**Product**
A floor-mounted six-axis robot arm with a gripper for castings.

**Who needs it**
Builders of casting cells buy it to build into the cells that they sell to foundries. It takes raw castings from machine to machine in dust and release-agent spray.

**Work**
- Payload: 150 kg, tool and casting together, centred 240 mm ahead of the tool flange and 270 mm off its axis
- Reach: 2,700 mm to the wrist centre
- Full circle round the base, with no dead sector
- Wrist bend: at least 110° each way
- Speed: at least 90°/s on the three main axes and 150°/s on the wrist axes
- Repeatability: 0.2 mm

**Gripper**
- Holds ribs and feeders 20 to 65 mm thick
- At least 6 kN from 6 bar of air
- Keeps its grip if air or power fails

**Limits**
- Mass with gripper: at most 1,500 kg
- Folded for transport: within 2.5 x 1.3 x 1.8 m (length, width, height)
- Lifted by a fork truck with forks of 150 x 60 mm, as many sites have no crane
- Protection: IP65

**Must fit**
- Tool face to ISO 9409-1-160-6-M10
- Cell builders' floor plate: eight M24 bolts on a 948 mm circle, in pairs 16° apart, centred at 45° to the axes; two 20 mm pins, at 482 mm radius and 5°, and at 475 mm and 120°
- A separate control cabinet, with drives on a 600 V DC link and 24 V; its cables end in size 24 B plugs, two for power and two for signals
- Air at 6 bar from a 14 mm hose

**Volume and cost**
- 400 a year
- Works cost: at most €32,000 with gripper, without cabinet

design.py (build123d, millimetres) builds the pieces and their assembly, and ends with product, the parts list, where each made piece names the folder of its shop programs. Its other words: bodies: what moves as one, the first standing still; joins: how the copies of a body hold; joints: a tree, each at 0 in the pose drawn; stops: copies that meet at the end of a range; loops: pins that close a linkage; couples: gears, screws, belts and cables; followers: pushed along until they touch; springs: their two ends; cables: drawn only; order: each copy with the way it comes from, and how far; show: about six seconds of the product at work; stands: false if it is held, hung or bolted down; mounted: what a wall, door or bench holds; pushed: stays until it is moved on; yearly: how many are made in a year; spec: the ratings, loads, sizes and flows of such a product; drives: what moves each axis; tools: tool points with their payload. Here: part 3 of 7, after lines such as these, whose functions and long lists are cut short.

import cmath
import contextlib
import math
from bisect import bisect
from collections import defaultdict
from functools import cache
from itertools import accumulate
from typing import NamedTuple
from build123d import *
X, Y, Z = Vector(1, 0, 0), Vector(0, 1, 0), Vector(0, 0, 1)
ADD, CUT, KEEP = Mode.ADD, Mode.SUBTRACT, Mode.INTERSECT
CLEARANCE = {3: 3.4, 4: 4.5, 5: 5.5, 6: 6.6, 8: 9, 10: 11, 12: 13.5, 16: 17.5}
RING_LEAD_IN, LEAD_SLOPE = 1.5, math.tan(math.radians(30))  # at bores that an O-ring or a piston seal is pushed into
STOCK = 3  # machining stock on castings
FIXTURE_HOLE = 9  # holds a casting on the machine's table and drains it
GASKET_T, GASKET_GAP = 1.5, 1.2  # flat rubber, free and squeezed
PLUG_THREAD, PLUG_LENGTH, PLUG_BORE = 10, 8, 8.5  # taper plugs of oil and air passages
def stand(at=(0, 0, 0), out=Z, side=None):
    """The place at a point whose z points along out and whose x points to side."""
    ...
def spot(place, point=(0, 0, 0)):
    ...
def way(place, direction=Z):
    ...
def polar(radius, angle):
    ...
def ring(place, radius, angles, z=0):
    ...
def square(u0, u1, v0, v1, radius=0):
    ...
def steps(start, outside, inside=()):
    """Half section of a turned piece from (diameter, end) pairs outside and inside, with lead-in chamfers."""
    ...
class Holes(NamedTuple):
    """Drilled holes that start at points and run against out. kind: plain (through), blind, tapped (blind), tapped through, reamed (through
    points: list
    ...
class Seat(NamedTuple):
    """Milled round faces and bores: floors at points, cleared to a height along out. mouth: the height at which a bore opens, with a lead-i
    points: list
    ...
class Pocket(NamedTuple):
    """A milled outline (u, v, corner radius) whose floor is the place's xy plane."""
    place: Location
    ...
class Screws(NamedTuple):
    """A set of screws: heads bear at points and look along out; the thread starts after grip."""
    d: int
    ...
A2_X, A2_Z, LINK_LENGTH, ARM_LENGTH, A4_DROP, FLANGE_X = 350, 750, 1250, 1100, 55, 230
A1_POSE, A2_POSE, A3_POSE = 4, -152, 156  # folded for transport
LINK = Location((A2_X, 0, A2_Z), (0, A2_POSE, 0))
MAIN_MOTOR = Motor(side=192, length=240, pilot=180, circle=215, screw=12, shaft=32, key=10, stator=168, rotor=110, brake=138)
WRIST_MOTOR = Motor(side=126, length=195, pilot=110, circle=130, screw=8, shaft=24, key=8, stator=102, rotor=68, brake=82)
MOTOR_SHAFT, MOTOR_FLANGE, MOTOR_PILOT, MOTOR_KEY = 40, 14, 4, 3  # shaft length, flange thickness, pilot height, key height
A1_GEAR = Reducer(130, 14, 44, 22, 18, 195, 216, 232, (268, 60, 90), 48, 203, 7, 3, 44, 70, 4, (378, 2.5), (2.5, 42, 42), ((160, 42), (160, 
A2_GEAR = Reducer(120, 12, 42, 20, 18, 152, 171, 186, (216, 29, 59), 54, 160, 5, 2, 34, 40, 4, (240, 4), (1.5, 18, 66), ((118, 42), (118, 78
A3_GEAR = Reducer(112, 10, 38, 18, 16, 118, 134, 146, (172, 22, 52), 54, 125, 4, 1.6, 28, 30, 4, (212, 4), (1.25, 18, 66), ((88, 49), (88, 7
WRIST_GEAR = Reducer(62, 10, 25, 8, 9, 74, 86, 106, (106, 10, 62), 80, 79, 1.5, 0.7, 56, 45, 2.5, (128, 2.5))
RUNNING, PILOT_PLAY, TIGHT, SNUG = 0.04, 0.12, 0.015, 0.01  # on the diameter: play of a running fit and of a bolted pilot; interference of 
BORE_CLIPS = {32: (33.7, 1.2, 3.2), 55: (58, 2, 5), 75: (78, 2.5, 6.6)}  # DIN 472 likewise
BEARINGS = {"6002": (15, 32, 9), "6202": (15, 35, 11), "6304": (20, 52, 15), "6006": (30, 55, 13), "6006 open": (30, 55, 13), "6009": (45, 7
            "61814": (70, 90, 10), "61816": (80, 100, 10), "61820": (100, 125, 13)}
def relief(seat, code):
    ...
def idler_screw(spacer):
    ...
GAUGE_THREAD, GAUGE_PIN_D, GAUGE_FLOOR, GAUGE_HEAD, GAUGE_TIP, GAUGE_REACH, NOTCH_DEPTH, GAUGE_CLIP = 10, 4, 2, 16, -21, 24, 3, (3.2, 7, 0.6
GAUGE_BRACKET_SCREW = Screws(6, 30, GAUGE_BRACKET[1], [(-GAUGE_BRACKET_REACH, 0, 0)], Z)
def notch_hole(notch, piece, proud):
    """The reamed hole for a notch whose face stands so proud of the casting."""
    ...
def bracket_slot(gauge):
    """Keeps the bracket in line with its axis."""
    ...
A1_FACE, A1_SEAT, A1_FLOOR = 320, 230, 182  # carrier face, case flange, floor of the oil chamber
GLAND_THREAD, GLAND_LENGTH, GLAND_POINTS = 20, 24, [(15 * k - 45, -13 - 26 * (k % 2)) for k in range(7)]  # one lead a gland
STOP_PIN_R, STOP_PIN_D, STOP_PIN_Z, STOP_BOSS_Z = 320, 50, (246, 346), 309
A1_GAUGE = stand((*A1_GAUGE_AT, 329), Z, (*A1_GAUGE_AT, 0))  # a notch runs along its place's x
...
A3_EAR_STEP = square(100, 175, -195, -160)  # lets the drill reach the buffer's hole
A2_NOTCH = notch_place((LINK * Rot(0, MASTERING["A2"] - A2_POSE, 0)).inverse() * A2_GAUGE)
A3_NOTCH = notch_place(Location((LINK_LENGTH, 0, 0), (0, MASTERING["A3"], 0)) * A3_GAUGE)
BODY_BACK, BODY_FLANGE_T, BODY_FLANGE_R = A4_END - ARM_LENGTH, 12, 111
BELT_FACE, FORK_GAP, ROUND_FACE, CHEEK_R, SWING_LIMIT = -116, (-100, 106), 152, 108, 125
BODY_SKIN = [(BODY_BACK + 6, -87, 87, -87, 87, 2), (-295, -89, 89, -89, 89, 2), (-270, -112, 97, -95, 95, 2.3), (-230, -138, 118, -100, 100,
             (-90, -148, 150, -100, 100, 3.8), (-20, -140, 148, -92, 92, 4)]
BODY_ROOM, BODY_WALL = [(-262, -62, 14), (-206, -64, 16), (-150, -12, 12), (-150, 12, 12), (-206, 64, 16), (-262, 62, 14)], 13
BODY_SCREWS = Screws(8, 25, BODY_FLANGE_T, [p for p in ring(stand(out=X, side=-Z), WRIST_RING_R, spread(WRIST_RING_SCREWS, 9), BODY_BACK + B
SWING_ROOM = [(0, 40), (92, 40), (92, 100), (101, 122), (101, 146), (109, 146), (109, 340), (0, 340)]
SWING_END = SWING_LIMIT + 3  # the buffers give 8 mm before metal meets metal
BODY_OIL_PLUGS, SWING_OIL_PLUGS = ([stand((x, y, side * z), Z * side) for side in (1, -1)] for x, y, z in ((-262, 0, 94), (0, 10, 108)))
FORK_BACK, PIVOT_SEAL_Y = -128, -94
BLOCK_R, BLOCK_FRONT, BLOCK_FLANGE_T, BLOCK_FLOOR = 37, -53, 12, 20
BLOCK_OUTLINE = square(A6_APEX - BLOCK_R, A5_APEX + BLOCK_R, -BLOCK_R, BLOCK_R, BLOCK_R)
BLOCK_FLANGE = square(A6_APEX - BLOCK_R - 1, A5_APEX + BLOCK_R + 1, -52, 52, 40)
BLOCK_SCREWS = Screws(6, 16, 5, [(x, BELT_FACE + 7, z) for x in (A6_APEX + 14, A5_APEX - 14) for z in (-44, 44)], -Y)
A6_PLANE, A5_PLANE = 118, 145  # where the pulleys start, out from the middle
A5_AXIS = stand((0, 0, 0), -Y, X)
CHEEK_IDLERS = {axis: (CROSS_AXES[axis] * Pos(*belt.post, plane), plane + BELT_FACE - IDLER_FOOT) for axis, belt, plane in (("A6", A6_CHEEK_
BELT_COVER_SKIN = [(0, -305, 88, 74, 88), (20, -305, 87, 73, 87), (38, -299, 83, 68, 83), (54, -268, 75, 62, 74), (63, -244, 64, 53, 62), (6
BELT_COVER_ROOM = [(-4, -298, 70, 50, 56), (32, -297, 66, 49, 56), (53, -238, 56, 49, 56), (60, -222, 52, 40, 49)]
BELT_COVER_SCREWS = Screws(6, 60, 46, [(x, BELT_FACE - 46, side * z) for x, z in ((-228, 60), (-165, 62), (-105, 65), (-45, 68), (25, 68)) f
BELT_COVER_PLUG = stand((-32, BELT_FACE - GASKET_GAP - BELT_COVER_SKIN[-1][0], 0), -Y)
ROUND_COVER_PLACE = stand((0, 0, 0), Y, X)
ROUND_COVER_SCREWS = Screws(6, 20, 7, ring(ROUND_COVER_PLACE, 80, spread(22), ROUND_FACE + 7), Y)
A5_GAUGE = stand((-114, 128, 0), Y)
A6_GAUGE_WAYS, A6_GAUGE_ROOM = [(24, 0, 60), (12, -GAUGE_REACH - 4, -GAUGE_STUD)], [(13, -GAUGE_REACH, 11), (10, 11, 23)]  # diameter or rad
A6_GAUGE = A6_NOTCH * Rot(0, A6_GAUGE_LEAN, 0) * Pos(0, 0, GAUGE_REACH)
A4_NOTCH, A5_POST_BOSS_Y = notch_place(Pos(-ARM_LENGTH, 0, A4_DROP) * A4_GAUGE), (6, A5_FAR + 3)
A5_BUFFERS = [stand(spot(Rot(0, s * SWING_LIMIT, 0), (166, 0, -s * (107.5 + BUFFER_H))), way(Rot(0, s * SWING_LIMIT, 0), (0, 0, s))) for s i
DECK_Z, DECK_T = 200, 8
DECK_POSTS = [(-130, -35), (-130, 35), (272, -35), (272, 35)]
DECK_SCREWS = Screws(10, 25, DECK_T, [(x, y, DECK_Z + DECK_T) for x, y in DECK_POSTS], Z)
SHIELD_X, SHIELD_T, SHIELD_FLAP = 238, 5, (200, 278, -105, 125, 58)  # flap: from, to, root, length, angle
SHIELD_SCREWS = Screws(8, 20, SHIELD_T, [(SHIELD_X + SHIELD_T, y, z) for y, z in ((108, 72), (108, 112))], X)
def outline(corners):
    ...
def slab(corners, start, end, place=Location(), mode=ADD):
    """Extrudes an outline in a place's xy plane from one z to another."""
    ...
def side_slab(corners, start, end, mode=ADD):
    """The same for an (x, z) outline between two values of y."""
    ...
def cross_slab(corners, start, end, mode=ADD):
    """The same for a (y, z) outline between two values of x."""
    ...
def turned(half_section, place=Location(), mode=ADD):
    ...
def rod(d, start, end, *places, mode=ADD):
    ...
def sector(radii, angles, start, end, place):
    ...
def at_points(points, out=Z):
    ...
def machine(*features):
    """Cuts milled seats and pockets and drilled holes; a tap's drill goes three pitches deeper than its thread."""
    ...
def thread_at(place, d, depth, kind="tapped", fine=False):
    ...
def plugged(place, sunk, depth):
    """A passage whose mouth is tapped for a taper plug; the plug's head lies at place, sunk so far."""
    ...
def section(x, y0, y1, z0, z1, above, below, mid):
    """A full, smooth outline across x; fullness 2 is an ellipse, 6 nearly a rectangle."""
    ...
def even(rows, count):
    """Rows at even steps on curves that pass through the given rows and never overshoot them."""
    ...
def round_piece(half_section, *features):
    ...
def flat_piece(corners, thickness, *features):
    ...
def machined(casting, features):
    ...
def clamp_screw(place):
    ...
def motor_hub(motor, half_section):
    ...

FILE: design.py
# ---------------------------------------------------------------- column
def column_body(rows, inset):
    """The column's loft, flat toward the link arm and at the back."""
    with BuildPart() as body:
        add(Solid.make_loft([section(x, -w, w, z0, z1, above, below, mid) for x, w, z0, z1, above, below, mid in even(rows, 36)]))
        back = [spot(REAR_WALL, (inset, 0, z)) for z in (-300, 500)]
        floor = COLUMN_FLOOR - 1 if inset else back[0].Z
        side_slab([(back[0].X + (floor - back[0].Z) * math.tan(math.radians(8)), floor), (700, floor), (700, back[1].Z), (back[1].X, back[1].Z)], CHEEK_Y + inset, 400, KEEP)
        if inset:
            cross_slab(square(0, 400, 300, 1100), BULKHEAD_X, BULKHEAD_X + COLUMN_WALL, CUT)
    return body.part


TRUNNION_AXIS = stand((TRUNNION_X, 0, TRUNNION_Z), Y)
INNER_LUG_Y = BALANCER_Y + BAND_HALF + 0.5
TOWER_AXIS = Pos(*A1_MOTOR_XY)
TOWER_SCREWS = A1_CARRIER_SCREWS._replace(points=A1_CARRIER_SCREWS.points[1:3])


def column_casting():
    with BuildPart() as column:
        add(column_body(COLUMN_SKIN, 0))
        add(column_body(COLUMN_ROOM, COLUMN_WALL), mode=CUT)
        turned(UNDER_PLATE, mode=CUT)
        slab(TUB_OPENING, 600, 1100, mode=CUT)
        side_slab(MOTOR_OPENING, 150, 400, CUT)
        side_slab(CABLE_ARCH, 0, 40, CUT)
        rod(MOTOR_CONDUIT_D + 4, -84, -49, stand(spot(FOOT_CLAMP, (0, 0, CLAMP_FOOT + MOTOR_CONDUIT_D / 2)), -Y), mode=CUT)
        rod(BULKHEAD_HOLE[2], -10, 30, stand((BULKHEAD_X, *BULKHEAD_HOLE[:2]), X), mode=CUT)
        slab(REAR_WINDOW, -30, 5, REAR_COVER_PLACE, CUT)
        turned(COLUMN_PLATE)
        # seats of the two motors and of the A2 reducer
        turned(TOWER, TOWER_AXIS)
        slab(square(-97, 97, -97, 97, 36), A1_MOTOR_Z - TOWER_PAD, A1_MOTOR_Z + STOCK, TOWER_AXIS)
        rod(44, COLUMN_FLOOR - 6, A1_MOTOR_Z - TOWER_PAD + 1, *(Pos(p.X, p.Y) for p in TOWER_SCREWS.points))
        rod(TOWER_BORE, PINION_RACE_Z - 4, 520, TOWER_AXIS, mode=CUT)
        rod(TOWER_NECK, 300, 520, TOWER_AXIS, mode=CUT)
        turned(WHEEL_CHAMBER, mode=CUT)
        turned([(0, -CHEEK_Y - 1), (186, -CHEEK_Y - 1), (182, -A2_WALL_Y, 8), (122, -A2_WALL_Y, 2), (119, -A2_MOTOR_Y - STOCK, 2), (0, -A2_MOTOR_Y - STOCK)], A2_AXIS)
        rod(22, A2_WALL_Y - A2_MOTOR_Y - 2, STOCK, *OIL_TUBES)
        rod(62, -100, 0, A2_AXIS, mode=CUT)
        sector(LEDGE_R, LEDGE_ANGLES, -CHEEK_Y - 2, -LEDGE_Y, A2_AXIS)
        sector(LEDGE_R, LOW_EAR_ANGLES, -CHEEK_Y - 2, -LEDGE_Y, A2_AXIS)
        sector(*A2_TONGUE[:2], -CHEEK_Y - 2, A2_TONGUE[2], A2_AXIS)
        # bearings of the counterbalance
        rod(92, INNER_LUG_Y, CHEEK_Y + COLUMN_WALL, TRUNNION_AXIS)
        for angle, length in INNER_LUG_RIBS:
            slab([(30, INNER_LUG_Y + 4), (60, INNER_LUG_Y + 4), (length, CHEEK_Y + 2), (30, CHEEK_Y + 2)], -13, 13, Location((TRUNNION_X, 0, TRUNNION_Z), (0, -angle, 0)))
        slab(CRADLE, *CRADLE_Z)
        slab(CRADLE_ROOM, CRADLE_Z[0] + CRADLE_WALL, CRADLE_Z[1] - CRADLE_WALL, mode=CUT)
        rod(70, CRADLE_Z[0] - 1, CRADLE_Z[0] + CRADLE_WALL + 1, *map(Pos, CRADLE_WINDOWS), mode=CUT)
        side_slab(OUTER_LUG, OUTER_LUG_Y - LUG_T, OUTER_LUG_Y)
        rod(STOP_PIN_D + 34, STOP_BOSS_Z, STOP_PIN_Z[1] + 3, Pos(STOP_PIN_R, 0))
        # pads for fork pockets, conduit clamps, outlet, gauge and plug
        for (x, y, side), root in zip(POCKET_FACES, (284, OUTER_LUG_Y - 10)):
            for u in POCKET_HOLES:
                side_slab(square(x + u - POCKET_PAD[0], x + u + POCKET_PAD[0], *POCKET_PAD[1:], 10), *sorted((root, y + side * STOCK)))
        for plug in COLUMN_PLUGS:
            slab(square(-28, 28, -26, 66, 14), -24, 0, plug)
        for clamp in (*RIM_CLAMPS, FOOT_CLAMP):
            rod(44, 316 - clamp.position.Z if clamp in RIM_CLAMPS else -40, 0, clamp)
        slab(square(-OUTLET_SIZE[0] / 2, OUTLET_SIZE[0] / 2, -OUTLET_SIZE[1] / 2, OUTLET_SIZE[1] / 2, 10), -46, 0, OUTLET)
        rod(CONDUIT_D - 8, -70, 1, OUTLET, mode=CUT)
        slab(square(-15, 15, -15, 15, 4), -62, 0, COLUMN_POST)
        rod(46, -20, COLUMN_FLOOR - A1_GAUGE.position.Z - 2, A1_GAUGE)
        rod(ROOF_PLUG_D + 12, -12, 0, ROOF_PLUG)
        rod(ROOF_PLUG_D + 10, 0, 10, ROOF_PLUG, mode=CUT)
        rod(ROOF_PLUG_D, -24, 0, ROOF_PLUG, mode=CUT)
        for at, out, d, height in COLUMN_BOSSES:
            turned([(0, height - 18), (d / 2 + 3, height - 18), (d / 2, height, 4), (0, height)], stand(at, out))
    return column.part


COLUMN_FIXTURE = [Holes(ring(Location(), 300, (-20, -48, -75, -95, 135, 160), COLUMN_FLOOR), Z, FIXTURE_HOLE, 14),
                  Holes([(x, CHEEK_Y + COLUMN_WALL, z) for x, z in ((-270, 620), (-200, 715), (-120, 750), (-40, 790), (20, 830), (75, 875), (160, 610))], Y, FIXTURE_HOLE, COLUMN_WALL)]
PILOT_DEPTH, PINION_SEAT_DEPTH = MOTOR_PILOT + 1, A1_MOTOR_Z - MOTOR_PILOT - 1 - PINION_RACE_Z
TOP_RACE_SEAT = Seat([(0, 0, TOP_RACE_Z + 10)], -Z, 100 - TIGHT, 11, 10)
COLUMN_SEATS = [Seat([(0, 0, A1_FACE)], -Z, 2 * A1_GEAR.carrier, 10, 7), TOP_RACE_SEAT, relief(TOP_RACE_SEAT, "61816"),
                Seat([(0, 0, TOP_RACE_Z + 19)], -Z, 85, 9, 8), Seat([(*A1_MOTOR_XY, PINION_RACE_Z)], Z, 90 - TIGHT, PINION_SEAT_DEPTH, PINION_SEAT_DEPTH),
                Pocket(TOWER_AXIS * Pos(0, 0, A1_MOTOR_Z), square(-100, 100, -100, 100, 41), STOCK + 1), Seat([(*A1_MOTOR_XY, A1_MOTOR_Z - PILOT_DEPTH)], Z, MAIN_MOTOR.pilot, PILOT_DEPTH, PILOT_DEPTH),
                Seat([(A2_X, A2_FACE, A2_Z)], -Y, 2 * A2_GEAR.carrier, A2_FACE - CHEEK_Y + 1, A2_FACE - CHEEK_Y), Seat([(A2_X, A2_MOTOR_Y, A2_Z)], Y, 250, STOCK + 1),
                Seat([(A2_X, A2_MOTOR_Y - PILOT_DEPTH, A2_Z)], Y, MAIN_MOTOR.pilot, PILOT_DEPTH, PILOT_DEPTH), Seat([(A2_X, 42, A2_Z)], Y, 72, A2_MOTOR_Y - 42, A2_MOTOR_Y - PILOT_DEPTH - 42),
                Seat([(TRUNNION_X, OUTER_LUG_Y - LUG_T + CAP_T, TRUNNION_Z)], -Y, CAP_D, CAP_T + 1, CAP_T), TOWER_SCREWS.sunk(A1_MOTOR_Z - PILOT_DEPTH - COLUMN_FLOOR),
                Seat([(STOP_PIN_R, 0, STOP_PIN_Z[1])], -Z, STOP_PIN_D, STOP_PIN_Z[1] - STOP_BOSS_Z, STOP_PIN_Z[1] - STOP_BOSS_Z), Seat([A1_GAUGE.position], Z, 30, COLUMN_FLOOR - A1_GAUGE.position.Z),
                *(Pocket(stand((x + u, y, sum(POCKET_PAD[1:]) / 2), Y * side), square(-28, 28, -73, 73, 12), STOCK + 1) for x, y, side in POCKET_FACES for u in POCKET_HOLES)]
OIL_GROOVES = [Pocket(stand((A2_X, A2_FACE + 3, A2_Z), -Y, way(A2_AXIS, polar(1, a))), square(18, OIL_TUBE_R + 5, -5, 5, 5), 3) for a in OIL_TUBE_ANGLES]
COLUMN_HOLES = [A1_CARRIER_SCREWS.clear(), A1_MOTOR_SCREWS.tapped(through=TOWER_PAD), A2_CARRIER_SCREWS.clear(), A2_MOTOR_SCREWS.tapped(), REAR_COVER_SCREWS.within(REAR_COVER_PLACE.inverse()).tapped(through=COLUMN_WALL),
                Holes([(TRUNNION_X, OUTER_LUG_Y - LUG_T + CAP_T, TRUNNION_Z)], -Y, BUSH_D, LUG_T - CAP_T, "reamed"),
                Holes([(TRUNNION_X, CHEEK_Y + COLUMN_WALL, TRUNNION_Z)], Y, BUSH_D, CHEEK_Y + COLUMN_WALL - INNER_LUG_Y, "reamed"),
                POCKET_SCREW_SETS[0].tapped(through=34), *(s.tapped() for s in (*A2_GUARD_SCREW_SETS, POCKET_SCREW_SETS[1], OUTLET_SCREWS.within(OUTLET.inverse()), *map(clamp_screw, (*RIM_CLAMPS, FOOT_CLAMP)))),
                *(thread_at(b, 8, BUFFER_STUD + 3) for b in A2_BUFFERS), *(thread_at(p, 10, 13) for p in COLUMN_PLUGS), SPARE_HOLES, thread_at(Pos(COLUMN_BOSSES[0][0]) * Pos(0, 0, COLUMN_BOSSES[0][3]), 16, 18),
                *(h for place in OIL_TUBES for h in plugged(place, 0, A2_MOTOR_Y - A2_FACE)),
                Holes([A1_FILLER.position], Z, PLUG_THREAD, COLUMN_HAT - TOP_RACE_Z, "tapped through"), *(thread_at(p, GAUGE_THREAD, 20, "tapped through") for p in (A1_GAUGE, A2_GAUGE))]


def make_column():
    return machined(column_casting(), [*COLUMN_FIXTURE, *COLUMN_SEATS, *OIL_GROOVES, *COLUMN_HOLES])


def make_rear_cover():
    return flat_piece(REAR_COVER, REAR_COVER_T, REAR_COVER_SCREWS.clear())


A2_GUARD_ANGLES, A2_GUARD_Z = (LEDGE_ANGLES[0] - 2, A2_TONGUE[1][0] - 1), (2 - CHEEK_Y, 56)
A2_GUARD_HOLES = [s.clear(depth=A2_GUARD_T + 0.5).within(A2_AXIS) for s in A2_GUARD_SCREW_SETS]


def make_a2_guard():
    with BuildPart() as guard:
        sector((LEDGE_R[1], LEDGE_R[1] + A2_GUARD_T), A2_GUARD_ANGLES, *A2_GUARD_Z, Location())
        machine(*A2_GUARD_HOLES)
    return guard.part


POCKET_BAR_HOLES = Holes([(u - sum(POCKET_HOLES) / 2, POCKET_BAR[1], 0) for u in POCKET_HOLES], Y, CLEARANCE[16], POCKET_BAR[1])


def make_pocket_bar():
    length, thickness, height = POCKET_BAR
    with BuildPart() as bar:
        cross_slab(square(0, thickness, -height / 2, height / 2), -length / 2, length / 2)
        machine(POCKET_BAR_HOLES)
    return bar.part

def make_fork_pocket():
    width, height, wall, corner = POCKET_SECTION
    with BuildPart() as pocket:
        cross_slab(square(0, width, -height / 2, height / 2, corner), -POCKET_LENGTH / 2, POCKET_LENGTH / 2)
        cross_slab(square(wall, width - wall, wall - height / 2, height / 2 - wall, corner - wall), -POCKET_LENGTH, POCKET_LENGTH, CUT)
    return pocket.part


# ---------------------------------------------------------------- counterbalance
def oval(radius):
    return square(-radius, radius, -SHELL_FLAT - radius, SHELL_FLAT + radius, radius)


def band_casting():
    with BuildPart() as band:
        slab(oval(SHELL_R + 7), -BAND_WIDTH / 2, BAND_WIDTH / 2)
        slab(square(-BAND_HALF + 2, BAND_HALF - 2, -120, 120, 14), -BAND_WIDTH / 2, BAND_WIDTH / 2)
        slab(oval(SHELL_R - 12), -BAND_WIDTH, BAND_WIDTH, mode=CUT)
        for side in (X, -X):
            rod(BAND_WIDTH + 4, SHELL_R - 30, SHELL_R - 6, stand(out=side))
            rod(BAND_WIDTH - 2, SHELL_R - 8, BAND_HALF + STOCK, stand(out=side))
    return band.part


BAND_SEATS = [Seat([side * at], side, d, BAND_HALF + STOCK + 1 - at) for side in (X, -X) for at, d in ((BAND_HALF, 70), (SHELL_R - 31, PIN_D))]
BAND_HOLES = [Holes([(x, y, BAND_WIDTH / 2) for x, y in TIE_RODS], Z, CLEARANCE[TIE_ROD_D], BAND_WIDTH)]


def make_balancer_band():
    return machined(band_casting(), BAND_SEATS + BAND_HOLES)


def shell(length):
    with BuildPart() as piece:
        slab(oval(SHELL_R), 0, length)
        slab(oval(SHELL_R - SHELL_T), 0, length, mode=CUT)
        slab(square(0, 2 * SHELL_R, -SHELL_SEAM / 2, SHELL_SEAM / 2), 0, length, mode=CUT)
    return piece.part


FRONT_SHELL_L, REAR_SHELL_L = FRONT_PLATE_Z - BAND_WIDTH / 2, -REAR_PLATE_Z - BAND_WIDTH / 2


def make_front_shell():
    return shell(FRONT_SHELL_L)


def make_rear_shell():
    return shell(REAR_SHELL_L)


def tie_rod_holes(thickness):
    return Holes([(x, y, thickness) for x, y in TIE_RODS], Z, CLEARANCE[TIE_ROD_D], thickness)


FRONT_PLATE_HOLES = [tie_rod_holes(FRONT_PLATE_T), Holes([(0, 0, FRONT_PLATE_T)], Z, 96, FRONT_PLATE_T), HEAD_SCREWS.clear().within(Pos(0, 0, FRONT_PLATE_Z)),
                     *(Pocket(Location(), square(-PORT_SLOT[0], PORT_SLOT[0], *sorted(side * y for y in PORT_SLOT[1:]), 12), FRONT_PLATE_T) for side in (-1, 1))]


def make_front_plate():
    return flat_piece(END_PLATE, FRONT_PLATE_T, *FRONT_PLATE_HOLES)


def make_rear_plate():
    return flat_piece(END_PLATE, REAR_PLATE_T, tie_rod_holes(REAR_PLATE_T))


def make_tie_rod():
    return round_piece(TIE_ROD)


ACCUMULATOR_PORTS = [stand((0, y, HEAD_Z), -Z) for y in (-ACCUMULATOR_Y, ACCUMULATOR_Y)]
OIL_WAY_PLUGS = [stand((0, side * HEAD_SIZE[1] / 2, OIL_WAY_Z), Y * side) for side in (-1, 1)]
ROD_SEAL_Z, WIPER_Z = OIL_WAY_Z + 14, FRONT_PLATE_Z - 5  # the oil presses the seal on its shoulder
ROD_BUSH_Z, PORT_POINTS = WIPER_Z - ROD_BUSH[2], [(0, y, FRONT_PLATE_Z) for _, y in SERVICE_PORTS]
HEAD_SEATS = [Seat([(0, 0, BARREL_END)], -Z, BARREL_D + PILOT_PLAY, 6, 6), Seat([(0, 0, OIL_WAY_Z + 6)], -Z, 52, OIL_WAY_Z - HEAD_Z), Seat([(0, 0, FRONT_PLATE_Z + 1)], -Z, ROD_D + 0.4, FRONT_PLATE_Z - OIL_WAY_Z),
              Seat([(0, 0, WIPER_Z)], Z, 46, 5, 5), BARREL_SCREWS.sunk(7), Seat([(0, 0, ROD_SEAL_Z)], -Z, 46, 8, 8), Seat([(0, 0, ROD_BUSH_Z)], Z, ROD_BUSH[1], ROD_BUSH[2], ROD_BUSH[2])]
HEAD_HOLES = [BARREL_SCREWS.clear(), HEAD_SCREWS.tapped(), Holes([p.position for p in ACCUMULATOR_PORTS], -Z, ACCUMULATOR_THREAD, 16.5, "tapped", True),
              Holes(PORT_POINTS, Z, PORT_THREAD, 14, "tapped", True), Holes(PORT_POINTS, Z, 5, FRONT_PLATE_Z - OIL_WAY_Z, "blind"),
              *(h for p in OIL_WAY_PLUGS for h in (thread_at(p, 10, 13, "tapped through"), Holes([p.position], way(p), OIL_WAY, HEAD_SIZE[1] / 2 - 20, "blind")))]


def make_cylinder_head():
    with BuildPart() as head:
        slab(square(-HEAD_SIZE[0] / 2, HEAD_SIZE[0] / 2, -HEAD_SIZE[1] / 2, HEAD_SIZE[1] / 2), HEAD_Z, FRONT_PLATE_Z)
        machine(*HEAD_SEATS, *HEAD_HOLES)
    return head.part


def make_cylinder_barrel():
    return round_piece(BARREL, BARREL_SCREWS.tapped(), BARREL_CAP_SCREWS.tapped())


BARREL_CAP_HOLES = [BARREL_CAP_SCREWS.clear(), thread_at(BREATHER, PLUG_THREAD, BARREL_CAP_END - BARREL_CAP_Z, "tapped through")]


def make_barrel_cap():
    return round_piece(BARREL_CAP, *BARREL_CAP_HOLES)


def make_balancer_piston():
    return round_piece(PISTON)


def make_piston_rod():
    return round_piece(PISTON_ROD)


def eye_casting():
    with BuildPart() as eye:
        turned([(BUSH_D / 2 - STOCK, -EYE_WIDTH / 2), (EYE_R, -EYE_WIDTH / 2, 4), (EYE_R, EYE_WIDTH / 2, 4), (BUSH_D / 2 - STOCK, EYE_WIDTH / 2)], stand(out=X))
        turned([(0, -EYE_NECK - STOCK), (23, -EYE_NECK - STOCK), (24, -40), (0, -40)])
    return eye.part


EYE_SEATS = [Seat([(0, 0, -EYE_NECK)], -Z, 70, STOCK + 1), Seat([(-EYE_WIDTH / 2 - 1, 0, 0)], X, BUSH_D, EYE_WIDTH + 2)]
EYE_HOLES = [Holes([(0, 0, -EYE_NECK)], -Z, ROD_THREAD, 36, "tapped")]


def make_rod_eye():
    return machined(eye_casting(), EYE_SEATS + EYE_HOLES)


def make_trunnion_pin():
    return round_piece(PIVOT_PIN, PIVOT_PULLER)


def make_crank_pin():
    return round_piece(CRANK_PIN_SECTION, CRANK_PULLER)


def make_pin_cap():
    return round_piece(PIN_CAP)


def make_accumulator():
    r = ACCUMULATOR_D / 2
    with BuildPart() as vessel:
        turned([(4, -14), (ACCUMULATOR_THREAD / 2, -14), (ACCUMULATOR_THREAD / 2, 0), (20, 0), (20, 16), (r, 16, 36), (r, ACCUMULATOR_L - 14, 44), (12, ACCUMULATOR_L - 14), (12, ACCUMULATOR_L), (0, ACCUMULATOR_L),
                (0, ACCUMULATOR_L - 19), (r - 5, ACCUMULATOR_L - 19, 40), (r - 5, 21, 32), (4, 21)])
    return vessel.part


def port_fitting(body, flats, hexagon_z):
    """A fitting for a port M14 x 1.5; body: its steps from the sealing face outward."""
    with BuildPart() as fitting:
        turned(steps(-12, [(PORT_THREAD, 0), (BONDED_SEALS[PORT_THREAD][1], 3), *body], [(4, 0), (0, body[-1][1])]))
        slab(hexagon(flats), hexagon_z, hexagon_z + 8)
    return fitting.part


def make_test_coupling():
    return port_fitting([(14, 20), (19, 36)], 19, 3)


def make_burst_disc():
    return port_fitting([(16, 18)], 19, 3)


def make_pressure_gauge():
    with BuildPart() as gauge:
        add(port_fitting([(12, 32), (50, 52), (53, 58)], 17, 22))
        rod(46, 56, 58, mode=CUT)
    return gauge.part


def bonded_seal(thread):
    return round_piece(square(*(d / 2 for d in BONDED_SEALS[thread]), 0, BONDED_SEAL_T))


def make_piston_seal():
    """A U-cup whose lips look toward the oil."""
    inside, outside, width = PISTON_SEAL[0] / 2, PISTON_SEAL[1] / 2, PISTON_SEAL[2]
    return round_piece([(inside, 0), (outside - 0.3, 0), (outside, width - 2), (outside, width), (outside - 1.4, width), (outside - 2, width / 2), (inside + 2, width / 2), (inside + 1.4, width), (inside, width)])


def make_guide_strip():
    with BuildPart() as strip:
        sector((GUIDE_STRIP[0] / 2, (GUIDE_STRIP[1] - RUNNING) / 2), (2, 358), 0, GUIDE_STRIP[2], Location())
    return strip.part


def make_breather():
    with BuildPart() as breather:
        turned(steps(-8, [(PLUG_THREAD, 0), (11, 12)], [(5, 0), (0, 12)]))
        slab(hexagon(13), 0, 5)
    return breather.part


# ---------------------------------------------------------------- link arm
def link_section(row, wall):
    x, front, back, outer_front, outer_back = row
    corners = [(LINK_Y, front + wall, 12), ((LINK_Y + LINK_DEPTH) / 2, (front + outer_front) / 2 - LINK_CROWN + wall, 700), (LINK_DEPTH, outer_front + wall), (LINK_DEPTH, outer_back - wall), (LINK_Y, back - wall, 12)]
    if wall:
        corners = [(LINK_Y + 8, front + wall), corners[1], (LINK_DEPTH - 8, outer_front + wall + 9), (LINK_DEPTH - 8, outer_back - wall - 3), (LINK_Y + 8, back - wall)]
    return stand((x, 0, 0), X, Y) * outline(corners).outer_wire()


def cover_y(x):
    return COVER_APEX[1] + COVER_R - math.sqrt(COVER_R**2 - (x - COVER_APEX[0]) ** 2)


def cover_edges(x):
    """Front and back edge of the link's channel where the cover lies on it."""
    rows = even(LINK_SKIN, 200)
    _, front, back, outer_front, outer_back = min(rows, key=lambda row: abs(row[0] - x))
    share = (cover_y(x) - LINK_DEPTH) / (LINK_Y - LINK_DEPTH)
    return round(outer_front + (front - 2 * LINK_CROWN - outer_front) * share), round(outer_back + (back - outer_back) * share)


def cover_normal(x):
    return Vector(x - COVER_APEX[0], cover_y(x) - COVER_APEX[1] - COVER_R, 0).normalized()


COVER_AXIS = Pos(COVER_APEX[0], COVER_APEX[1] + COVER_R, 0)
COVER_SCREW_SETS = [Screws(5, 12, COVER_T, [Vector(x, cover_y(x), z) + cover_normal(x) * COVER_T for z in (cover_edges(x)[0] + COVER_MARGIN, cover_edges(x)[1] - COVER_MARGIN)],
                           cover_normal(x), "Button screw") for x in COVER_SCREW_X]


def link_hollows():
    """The conduit channel under the cover, the pockets between the ribs on the other side of the web, the box behind the front ones, and the hollows beside the hubs."""
    room = Solid.make_loft([link_section(row, LINK_WALL) for row in even([(LINK_SKIN[0][0] - 10, *LINK_SKIN[0][1:]), *LINK_SKIN[1:-1], (LINK_SKIN[-1][0] + 10, *LINK_SKIN[-1][1:])], 14)])
    with BuildPart() as channel:
        slab([*WEB_FLOOR, (WEB_FLOOR[-1][0], -500), (WEB_FLOOR[0][0], -500)], -300, 300)
        add(room, mode=KEEP)
    rows = []
    for outlines, floor in ((BACK_POCKETS, WEB_BACK), (FRONT_POCKETS, FRONT_FLOOR)):
        with BuildPart() as pockets:
            for corners in outlines:
                side_slab(corners, -300, LINK_Y + 4)
            slab([*floor, (floor[-1][0] + 10, 0), (floor[0][0], 0)], -300, 300, mode=KEEP)
            add(room, mode=KEEP)
        rows.append(pockets.part)
    with BuildPart() as root:
        side_slab(LINK_BOX, -300, LINK_Y)
        start, (end, tip) = LINK_BOX[0][0], WEB_BACK[1]
        slab([(start, WEB_BACK[0][1] + 4), (WEB_BACK[0][0] + 60, WEB_BACK[0][1] + 4), (end, tip, 8), (end, FRONT_FLOOR[1][1] - LINK_WALL, 8), (start, FRONT_FLOOR[0][1] - LINK_WALL)], -300, 300, mode=KEEP)
        slab(ROOT_HOLLOW, -300, 300)
        add(room, mode=KEEP)
    with BuildPart() as neck:
        side_slab(square(WEB_BACK[-1][0] + 16, LINK_LENGTH - 70, -200, 200), -240, LINK_Y - 16)
        add(room, mode=KEEP)
        rod(2 * A3_GEAR.case + 26, 0, 300, A3_HUB, mode=CUT)
        side_slab(square(0, LINK_LENGTH, -58, 58), -300, 0, CUT)
    return channel.part, *rows, root.part, neck.part


def link_fork():
    with BuildPart() as fork:
        add(Solid.make_loft([A2_HUB * Pos(0, 0, -y) * outline(corners).outer_wire() for y, corners in FORK_SKIN.items()]))
        side_slab(FORK_SLOT, FORK_Y[1], FORK_Y[0], CUT)
        rod(2 * EYE_R + 8, -FORK_Y[0], -FORK_Y[1], A2_HUB * Pos(*CRANK_PIN), mode=CUT)
    return fork.part


def link_casting():
    with BuildPart() as link:
        add(Solid.make_loft([link_section(row, 0) for row in even(LINK_SKIN, 14)]))
        start, end = ((x, cover_y(x)) for x in COVER_X)
        with BuildSketch(Plane.XY.offset(-300)) as plan:
            add(outline([*HOOD_EDGE, start, end, *CROWN_EDGE, (CROWN_EDGE[-1][0], 0), (HOOD_EDGE[0][0], 0)]))
            add(Face(Wire([Edge.make_three_point_arc(start, (640, cover_y(640)), end), Edge.make_line(end, start)])))
        extrude(plan.sketch, 600, dir=Z, mode=KEEP)
        *hollows, neck = link_hollows()
        add(hollows, mode=CUT)
        rod(WEB_HOLE[2], 160, 290, stand((WEB_HOLE[0], 0, WEB_HOLE[1]), -Y), mode=CUT)
        rod(WEB_HOLE[2], 205, 290, *at_points([(x, 0, z) for x, z in LINK_BOX_PRINTS], -Y), mode=CUT)
        # the two hubs take the reducers' cases
        turned([(0, -HUB_Y - STOCK), (HUB_R - 6, -HUB_Y - STOCK), (HUB_R - 6, 62), (HUB_R - 3, 64), (HUB_R - 3, 78), (HUB_R, 80), (HUB_R, 126, 60), (HUB_R - 13, -HUB_BACK, 8), (0, -HUB_BACK)], A2_HUB)
        add(link_fork())
        add(Solid.make_loft([A2_HUB * Pos(0, 0, -y) * outline(corners).outer_wire() for y, corners in FORK_ROOM.items()], ruled=True), mode=CUT)
        turned([(0, 0), (A2_GEAR.case - STOCK, 0), (A2_GEAR.case - STOCK, 108), (208, 108, 12), (208, 148, 16), (0, 148)], A2_HUB, CUT)
        turned([(0, -LINK_Y - STOCK), (A3_HUB_R, -LINK_Y - STOCK), (A3_HUB_R, STOCK - A3_HUB_BACK, 5), (0, STOCK - A3_HUB_BACK)], A3_HUB)
        turned([(0, 0), (A3_GEAR.case - STOCK, 0), (A3_GEAR.case - STOCK, 200, 6), (0, 200)], A3_HUB, CUT)
        add(neck, mode=CUT)
        # stop lugs, bosses and pads
        sector((LEDGE_R[0], LEDGE_R[1] + 2), [a + A2_POSE for a in A2_LUG_ANGLES], *A2_LUG_Z, A2_HUB)
        sector(A3_STOP_R, [a - A3_POSE for a in A3_LUG_ANGLES], -A3_STOP_Y[1], A3_LUG_ROOT, A3_HUB)
        for a, radius in HUB_KNOBS:
            turned([(0, 0), (radius + 2, 0), (radius / 2.5, 28, 4), (0, 28)], stand(ring(A2_HUB, HUB_R - 14, [a], 140)[0], way(A2_HUB, polar(1, a))))
        for x, z in LINK_BOSSES:
            turned([(0, -34), (13, -34), (12, -3, 3), (0, -3)], stand((x, cover_y(x), z), -Y))
        rod(26, -28, -1, A3_NOTCH)
        for clamp in TWIN_CLAMPS:
            slab(square(-39, 39, -17, 17, 6), -27, 1, clamp)
    return link.part


TWIN_PLACES = [clamp * Pos(0, 0, 1) for clamp in TWIN_CLAMPS]
LINK_FIXTURE = Holes([(x, -280, z) for x, z in ((330, -80), (330, -25), (650, -62), (545, 0), (790, -30), (980, -15))], -Y, FIXTURE_HOLE, 120)
LINK_SEATS = [Seat([(0, HUB_Y, 0)], Y, 2 * A2_GEAR.flange[0] + 8, STOCK + 1), Seat([(0, -110, 0)], Y, 2 * A2_GEAR.case, 70, HUB_Y + 110, RING_LEAD_IN),
              Seat([(LINK_LENGTH, LINK_Y, 0)], Y, 2 * A3_GEAR.flange[0] + 4, STOCK + 1), Seat([(LINK_LENGTH, -192, 0)], Y, 2 * A3_GEAR.case, 66, LINK_Y + 192, RING_LEAD_IN),
              Seat(A3_CASE_SCREWS.points, -Y, 24, 40), Seat([(CRANK_PIN[0], FORK_Y[2], CRANK_PIN[1])], -Y, 90, STOCK + 1), Seat([(CRANK_PIN[0], FORK_Y[2] + CAP_T, CRANK_PIN[1])], -Y, CAP_D, CAP_T, CAP_T),
              Seat([(CRANK_PIN[0], FORK_Y[2] + CAP_T + PIN_LENGTH, CRANK_PIN[1])], -Y, PIN_D, PIN_LENGTH, PIN_LENGTH)]
LINK_HOLES = [A2_CASE_SCREWS.within(LINK).tapped(), A3_CASE_SCREWS.clear(),
              *(s.tapped() for s in COVER_SCREW_SETS), *(TWIN_SCREWS.within(place.inverse()).tapped() for place in TWIN_PLACES),
              Holes([(x, cover_y(x) - 1, z) for x, z in LINK_BOSSES], -Y, 8, 16, "tapped"), thread_at(A2_LUG_BUFFER, 8, BUFFER_STUD + 3), *(notch_hole(n, "Gauge notch", 1) for n in (A2_NOTCH, A3_NOTCH)),
              *(h for place in A2_OIL_PLUGS for h in plugged(place, 3, 56)), *(h for place in A3_OIL_PLUGS for h in plugged(place, 1, 17))]


def make_link_arm():
    return machined(link_casting(), [LINK_FIXTURE, *LINK_SEATS, *LINK_HOLES])


COVER_ANGLES = [math.degrees(math.asin((x - COVER_APEX[0]) / COVER_R)) - 90 for x in COVER_X]
COVER_OUTLINE = [(x, cover_edges(x)[side] + inset) for side, inset, order in ((0, 3, 1), (1, -3, -1)) for x in (COVER_X[0] - 5, *COVER_SCREW_X[1:-1], COVER_X[1] + 5)[::order]]
COVER_HOLES = [s.clear(depth=COVER_T + 0.5) for s in COVER_SCREW_SETS]


def make_link_cover():
    with BuildPart() as cover:
        sector((COVER_R, COVER_R + COVER_T), COVER_ANGLES, -200, 200, COVER_AXIS)
        side_slab(COVER_OUTLINE, -500, 0, KEEP)
        machine(*COVER_HOLES)
    return cover.part


# ---------------------------------------------------------------- arm
IDLER_PADS = Seat([(BEARING_WALL[0], post.position.Y, post.position.Z) for post, _ in ARM_IDLERS.values()], -X, 32, STOCK + 1)


def arm_loft(rows):
    return Solid.make_loft([section(x, y0, y1, z0, z1, n, n, (z0 + z1) / 2) for x, y0, y1, z0, z1, n in even(rows, 22)])


def arm_room():
    with BuildPart() as room:
        add(arm_loft([(x + 12 * (k == 0) - 8 * (k == len(ARM_SKIN) - 1), y0 + ARM_WALL, y1 - ARM_WALL, z0 + ARM_WALL, z1 - ARM_WALL, n) for k, (x, y0, y1, z0, z1, n) in enumerate(ARM_SKIN)]))
        cross_slab(square(-100, 100, -300, 200), *BEARING_WALL, CUT)
        rod(*A4_RACE_BOSS, A4_AXIS, mode=CUT)
        side_slab(square(BEARING_WALL[0] + 5, 120, -112, 112, 40), -120, -36, CUT)
        side_slab(square(BEARING_WALL[0] + 5, 122, -104, 104, 20), 36, 120, CUT)
        side_slab(square(-104, -50, -104, 104, 20), 56, 120, CUT)
        for z in (-76, 76):
            side_slab(square(-94, -50, z - 16, z + 16, 10), 50, 60, CUT)
        rod(26, -2, STOCK, *at_points(IDLER_PADS.points, -X), mode=CUT)
        rod(116, -20, 30, ARM_CAP, mode=CUT)
    return room.part


def arm_casting():
    with BuildPart() as arm:
        add(arm_loft(ARM_SKIN))
        cross_slab(MOTOR_PLATE, ARM_BACK - STOCK, ARM_BACK + 26)
        rod(2 * ARM_R, ARM_FRONT - 32, ARM_FRONT + STOCK, A4_AXIS)
        rod(2 * A3_GEAR.carrier + 16, 60, -A3_FACE + 5, A3_AXIS)
        rod(112, -14, 9 + STOCK, ARM_CAP)
        side_slab(A3_EAR_ROOT, A3_GAUGE.position.Y - 1, -20)
        add(arm_room(), mode=CUT)
        cross_slab(ARM_MOUTH, ARM_BACK - 10, ARM_BACK + 30, CUT)
        rod(INPUT_PILOT - 2 * STOCK, ARM_FRONT - 40, ARM_FRONT + 10, A4_AXIS, mode=CUT)
        side_slab(square(-104, 112, -106, 106, 26), A3_MOTOR_Y + STOCK, 140, CUT)  # the motor stands in a recess
        rod(62, -100, 30, A3_AXIS, mode=CUT)
        rod(40, 0, 100, A3_AXIS, mode=CUT)
        rod(66, -100, -40, A4_AXIS, mode=CUT)
        rod(82, -40, 30, ARM_CAP, mode=CUT)
        sector(A3_STOP_R, A3_EAR_ANGLES, 62, -A3_STOP_Y[0], A3_AXIS)
        side_slab(A3_GAUGE_EAR, A3_GAUGE.position.Y - A3_EAR_T, A3_GAUGE.position.Y)
        side_slab(A3_EAR_STEP, A3_GAUGE.position.Y - A3_EAR_T, A3_BUFFERS[1].position.Y + 12, CUT)
        for x, y in DECK_POSTS:
            rod(28, 180 if x < 0 else 78, DECK_Z, Pos(x, y))
        cross_slab([(62, 72), (108, 20), (122, 40, 10), (122, 128, 12), (94, 128, 12)], SHIELD_X - 24, SHIELD_X)
        rod(30, 66, 84, *at_points([(x, 0, z) for x, z in ARM_BOSSES], Y))
    return arm.part


# The holes that hold the casting on the machine's table are plugged: place, depth of the plug's head, depth of the hole under it
ARM_CLAMPING = [(*ARM_BOSSES[0], 80, 16), (106, 80, 69, 40), (106, -80, 69, 40)]
ARM_PLUGS = [*((stand((x, -74, z), -Y), 10, depth) for x, z, _, depth in ARM_CLAMPING), (stand((ARM_CAP.position.X, 3 - ARM_R, ARM_CAP.position.Z), -Y), 4, 12),
             *((stand((x, y, z), Y), 4, depth) for x, z, y, depth in ARM_CLAMPING)]
ARM_FIXTURE = [h for plug in ARM_PLUGS for h in plugged(*plug)]
QUILL_SEATS = Seat([(BEARING_WALL[0] + 11, 0, WRIST_MOTOR_Z[axis]) for axis in ("A4", "A6")], -X, 35 - TIGHT, 12, 11)
ARM_SEATS = [Seat([(ARM_BACK, 0, -51)], -X, 540, STOCK + 1), Seat([(A4_RACE_END, 0, -A4_DROP)], -X, 75 - TIGHT, A4_RACE_END - BEARING_WALL[0] + 1, A4_RACE_END - BEARING_WALL[0]),
             Seat([(A4_RACE_X, 0, -A4_DROP)], -X, BORE_CLIPS[75][0], BORE_CLIPS[75][1] + 0.1), QUILL_SEATS, relief(QUILL_SEATS, "6202"), IDLER_PADS,
             Seat([(ARM_FRONT, 0, -A4_DROP)], X, 2 * ARM_R + 24, STOCK + 1), Seat([(ARM_FRONT - 8, 0, -A4_DROP)], X, INPUT_PILOT, 8, 8, 1),
             Seat([(0, A3_FACE, 0)], -Y, 2 * A3_GEAR.carrier, 6, 5), Seat([(0, A3_FACE + 20, 0)], -Y, 47, 20, 20),
             Pocket(stand((0, A3_MOTOR_Y, 0), Y), square(-100, 100, -100, 100, 24), STOCK + 1), Seat([(0, A3_MOTOR_Y - PILOT_DEPTH, 0)], Y, MAIN_MOTOR.pilot, PILOT_DEPTH, PILOT_DEPTH),
             Seat([spot(ARM_CAP, (0, 0, 9))], Y, 116, STOCK + 1), Seat([spot(ARM_CAP, (0, 0, -22))], Y, 88, 31, 31)]
ARM_DOWEL_HOLES = Holes(PLATE_DOWELS, -X, PLATE_DOWEL[0], PLATE_DOWEL[1] / 2 + 4, "dowel")
ARM_HOLES = [MOTOR_PLATE_SCREWS.tapped(), INPUT_SCREWS.tapped(), A3_CARRIER_SCREWS.tapped(), A3_MOTOR_SCREWS.tapped(),
             DECK_SCREWS.tapped(), SHIELD_SCREWS.tapped(through=24), *(thread_at(b, 8, BUFFER_STUD + 3) for b in A3_BUFFERS),
             *(idler_screw(spacer).tapped().within(post.inverse()) for post, spacer in ARM_IDLERS.values()),
             Holes([(x, 84, z) for x, z in ARM_BOSSES[1:]], Y, 10, 12, "tapped"), thread_at(A3_GAUGE, GAUGE_THREAD, A3_EAR_T, "tapped through")]


def make_arm_housing():
    return machined(arm_casting(), [*ARM_FIXTURE, *ARM_SEATS, ARM_DOWEL_HOLES, *ARM_HOLES])


def make_arm_cap():
    return round_piece(ARM_CAP_SECTION)


MOTOR_PLATE_PLACE = stand((WRIST_MOTOR_X, 0, 0), X, Y)

MOTOR_PLATE_SEATS = [Seat([(0, z, MOTOR_PLATE_T + 1) for z in WRIST_MOTOR_Z.values()], -Z, WRIST_MOTOR.pilot, MOTOR_PLATE_T + 2, MOTOR_PLATE_T + 1)]
DOWEL_SLOT = Pocket(stand((*PLATE_DOWELS[1][1:], MOTOR_PLATE_T + 0.5), -Z, Y), square(-6, 6, -PLATE_DOWEL[0] / 2, PLATE_DOWEL[0] / 2, PLATE_DOWEL[0] / 2), MOTOR_PLATE_T + 0.5)  # the second dowel only clocks the plate
MOTOR_PLATE_HOLES = [h.within(MOTOR_PLATE_PLACE) for h in (Holes([(WRIST_MOTOR_X, *PLATE_DOWELS[0][1:])], -X, PLATE_DOWEL[0], MOTOR_PLATE_T, "reamed"), MOTOR_PLATE_SCREWS.clear(),
                                                           *(s.tapped(through=MOTOR_PLATE_T) for s in WRIST_MOTOR_SCREWS.values()), *(h for p in KEY_HOLE_PLUGS for h in plugged(p, 1, 26)),
                                                           *(thread_at(p, GLAND_THREAD, MOTOR_PLATE_T, "tapped through", True) for p in IDLER_PLUGS))]


def make_motor_plate():
    return flat_piece(MOTOR_PLATE, MOTOR_PLATE_T, *MOTOR_PLATE_SEATS, DOWEL_SLOT, *MOTOR_PLATE_HOLES)


def pulley_quill(half_section, seat):
    with BuildPart() as piece:
        motor_hub(WRIST_MOTOR, half_section)
        machine(seat)
    return piece.part


def make_a4_quill():
    return pulley_quill(*A4_QUILL)


def make_a6_quill():
    return pulley_quill(*A6_QUILL)


def make_a4_tube():
    return round_piece(A4_TUBE, *A4_TUBE_KEYS)


def make_a6_tube():
    return round_piece(A6_TUBE, *A6_TUBE_KEYS)


def make_a5_shaft():
    return round_piece(A5_SHAFT, *A5_SHAFT_HOLES)


INPUT_POCKETS = [p.within(A4_AXIS) for p in (bracket_slot(A4_GAUGE), Pocket(INPUT_FLAT, square(-30, 30, -15, 15, 7), 3))]
INPUT_HOLES = [h.within(A4_AXIS) for h in (INPUT_SCREWS.clear(), WRIST_CARRIER_SCREWS.within(A4_UNIT.inverse()).tapped(), GAUGE_BRACKET_SCREW.within(A4_GAUGE.inverse()).tapped(),
                                           *(thread_at(p, PLUG_THREAD, 26, "tapped through") for p in INPUT_PLUGS))]


def input_casting():
    back, front, core = INPUT_BACK - STOCK, A4_FACE + 4 + STOCK, INPUT_BORE / 2 - STOCK
    return round_piece([(INPUT_HOLLOW / 2, back), (ARM_R + STOCK, back), (ARM_R + STOCK, front), (core, front), (core, INPUT_FLOOR), (INPUT_HOLLOW / 2, INPUT_FLOOR, 6)])


def make_wrist_input_housing():
    return round_piece([(*p, 6) if p == (INPUT_HOLLOW / 2, INPUT_FLOOR) else p for p in INPUT_HOUSING], *INPUT_POCKETS, *INPUT_HOLES)


# ---------------------------------------------------------------- wrist
def egg(back, front, small, large):
    """Two round ends joined by straight sides, as a wire of four edges for a loft."""
    a, b = back + small, front - large
    lean = math.asin((large - small) / (b - a))
    (x0, z0), (x1, z1) = ((x - r * math.sin(lean), r * math.cos(lean)) for x, r in ((a, small), (b, large)))
    return Wire([Edge.make_line((x0, -z0), (x1, -z1)), Edge.make_three_point_arc((x1, -z1), (front, 0), (x1, z1)), Edge.make_line((x1, z1), (x0, z0)), Edge.make_three_point_arc((x0, z0), (back, 0), (x0, -z0))])


WRIST_AXIS = stand(out=X, side=Y)
BELT_SIDE = stand((0, BELT_FACE, 0), -Y, X)
BELT_COVER_PLACE = BELT_SIDE * Pos(0, 0, GASKET_GAP)


def body_room():
    with BuildPart() as room:
        add(arm_loft([(x, y0 + BODY_WALL, y1 - BODY_WALL, z0 + BODY_WALL, z1 - BODY_WALL, n) for x, y0, y1, z0, z1, n in BODY_SKIN]))
        side_slab(BODY_ROOM, 30, 200, KEEP)
    return room.part


def body_casting():
    with BuildPart() as body:
        add(arm_loft(BODY_SKIN))
        side_slab(square(-400, 200, -200, 200), -200, BELT_FACE + 2, CUT)
        rod(2 * BODY_FLANGE_R, BODY_BACK - 3 - STOCK, BODY_BACK + BODY_FLANGE_T, WRIST_AXIS)
        turned([(0, FORK_GAP[1] - 4), (CHEEK_R, FORK_GAP[1] - 4), (CHEEK_R, ROUND_FACE + STOCK, 12), (0, ROUND_FACE + STOCK)], ROUND_COVER_PLACE)
        extrude(BELT_SIDE * Pos(0, 0, STOCK) * Face(egg(*BELT_COVER_SKIN[0][1:])), STOCK + FORK_GAP[0] - BELT_FACE + 1, dir=Y)
        side_slab(square(A6_APEX - BLOCK_R - 7, A5_APEX, -46, 46, 46), BELT_FACE, -40)
        # room for the swing housing from stop to stop
        slab(square(FORK_BACK, 200, *FORK_GAP, 6), -200, 200, mode=CUT)
        for side in (-1, 1):
            turned(SWING_ROOM, Rot(0, 90 + side * SWING_END, 0), CUT)
        for radius, start, end in A6_GAUGE_ROOM:
            slab(square(-radius, 60, -radius, radius, radius), start, end, Rot(0, SWING_END, 0) * stand(A6_GAUGE.position, way(A6_GAUGE), Z), CUT)
        rod(BUFFER_D + 4, 0, BUFFER_H + 6, *A5_BUFFERS, mode=CUT)
        rod(15, 0, 38, *at_points(BODY_SCREWS.points, X), mode=CUT)
        # bosses of the pivot's seal and of an idler's post
        rod(140, -PIVOT_SEAL_Y, -BELT_FACE, A5_AXIS)
        rod(22, -PIVOT_SEAL_Y - A5_PLANE, -BELT_FACE - A5_PLANE, CHEEK_IDLERS["A5"][0])
        # gear chamber and cored bores
        turned([(0, BODY_BACK - 10), (24, BODY_BACK - 10), (24, -303), (40, -303, 3), (40, -196, 12), (13, -186), (13, -100), (0, -100)], WRIST_AXIS, CUT)
        add(body_room(), mode=CUT)
        side_slab([(u - math.copysign(STOCK, u - A6_APEX), v - math.copysign(STOCK, v), r - STOCK) for u, v, r in BLOCK_OUTLINE], -200, -BLOCK_FLOOR, CUT)
        rod(120 - 2 * STOCK, 0, 200, A5_AXIS, mode=CUT)
        rod(140 - 2 * STOCK, 0, 200, ROUND_COVER_PLACE, mode=CUT)
        slab(square(-18, 18, -34, 34, 15), 0, 60, A5_GAUGE, CUT)
    return body.part


def cover_threads(screws):
    blind = screws._replace(points=[p for p in screws.points if p[0] < -130])
    return blind.tapped(), screws._replace(points=[p for p in screws.points if p[0] > -130]).tapped(through=FORK_GAP[0] - BELT_FACE)


BODY_SEATS = [Seat([(BODY_BACK - 3, 0, 0)], -X, 2 * BODY_FLANGE_R + 24, STOCK + 1), Seat([(BODY_BACK, 0, 0)], -X, 2 * WRIST_GEAR.case, 3, 3),
              Seat([(A6_RACE_X + 13 - ARM_LENGTH, 0, 0)], -X, 55 - TIGHT, 19, A6_RACE_X + 13 - A4_END), Seat([(NOSE_RACE_X, 0, 0)], X, 32 - TIGHT, 30, FORK_BACK - NOSE_RACE_X),
              Pocket(BELT_SIDE, square(-312, 100, -104, 104, 10), STOCK + 1), Pocket(A5_AXIS * Pos(0, 0, -BELT_FACE - BLOCK_FLANGE_T), BLOCK_FLANGE, BLOCK_FLANGE_T),
              Pocket(A5_AXIS * Pos(0, 0, BLOCK_FLOOR), BLOCK_OUTLINE, -BELT_FACE - BLOCK_FLANGE_T - BLOCK_FLOOR), Seat([(0, BELT_FACE + 13, 0)], -Y, 125 - TIGHT, 13, 13),
              Seat([(0, PIVOT_SEAL_Y + 1, 0)], -Y, 120, PIVOT_SEAL_Y - BELT_FACE - 12, PIVOT_SEAL_Y - BELT_FACE - 12),
              Seat([(0, ROUND_FACE, 0)], Y, 2 * CHEEK_R + 4, STOCK + 1), Seat([(0, FORK_GAP[1] - 1, 0)], Y, 140, ROUND_FACE - FORK_GAP[1] + 1, ROUND_FACE - FORK_GAP[1] + 1),
              Seat([(A6_RACE_X - ARM_LENGTH, 0, 0)], -X, BORE_CLIPS[55][0], BORE_CLIPS[55][1] + 0.1), Seat([(NOSE_CLIP_X, 0, 0)], X, BORE_CLIPS[32][0], BORE_CLIPS[32][1] + 0.1)]
BODY_HOLES = [Holes(BODY_SCREWS.below(BODY_FLANGE_T), -X, CLEARANCE[8], BODY_FLANGE_T), BLOCK_SCREWS.tapped(), *cover_threads(BELT_COVER_SCREWS), ROUND_COVER_SCREWS.tapped(),
              *(thread_at(b, 8, BUFFER_STUD + 3) for b in A5_BUFFERS), *(idler_screw(spacer).tapped().within(post.inverse()) for post, spacer in CHEEK_IDLERS.values()),
              *(h for place in BODY_OIL_PLUGS for h in plugged(place, 3, 56)), notch_hole(A4_NOTCH, "Gauge notch", 1.5),
              thread_at(A5_GAUGE, GAUGE_THREAD, A5_GAUGE.position.Y - FORK_GAP[1], "tapped through")]


def make_wrist_body():
    return machined(body_casting(), BODY_SEATS + BODY_HOLES)


def belt_cover_casting():
    with BuildPart() as cover:
        add(Solid.make_loft([Pos(0, 0, z) * egg(*sizes) for z, *sizes in even([(-STOCK, *BELT_COVER_SKIN[0][1:]), *BELT_COVER_SKIN[1:]], 11)]))
        add(Solid.make_loft([Pos(0, 0, z) * egg(*sizes) for z, *sizes in BELT_COVER_ROOM], ruled=True), mode=CUT)
    return cover.part


BELT_COVER_SEATS = [Pocket(Rot(180, 0, 0), square(-330, 110, -110, 110, 10), STOCK + 1), BELT_COVER_SCREWS.sunk(23).within(BELT_COVER_PLACE)]
BELT_COVER_HOLES = [BELT_COVER_SCREWS.clear().within(BELT_COVER_PLACE), Holes([BELT_COVER_PLUG.position], -Y, 10, 7, "tapped through").within(BELT_COVER_PLACE)]


def make_belt_cover():
    return machined(belt_cover_casting(), BELT_COVER_SEATS + BELT_COVER_HOLES)


def egg_corners(back, front, small, large):
    lean = math.asin((large - small) / (front - large - back - small))
    rear, ahead = ((small + (x - back - small) * math.sin(lean)) / math.cos(lean) for x in (back, front))
    return [(back, -rear, small), (front, -ahead, large), (front, ahead, large), (back, rear, small)]


BELT_GASKET = egg_corners(*BELT_COVER_SKIN[0][1:])
BELT_GASKET_CUTS = [Pocket(Location(), egg_corners(*BELT_COVER_ROOM[0][1:]), GASKET_T), BELT_COVER_SCREWS.clear().within(BELT_SIDE)]


def make_belt_cover_gasket():
    return flat_piece(BELT_GASKET, GASKET_T, *BELT_GASKET_CUTS)


CROSS_POINTS = [(A6_APEX, 0), (A5_APEX, 0)]
_, BLOCK_BORE, BLOCK_RACE = BEARINGS["6304"]
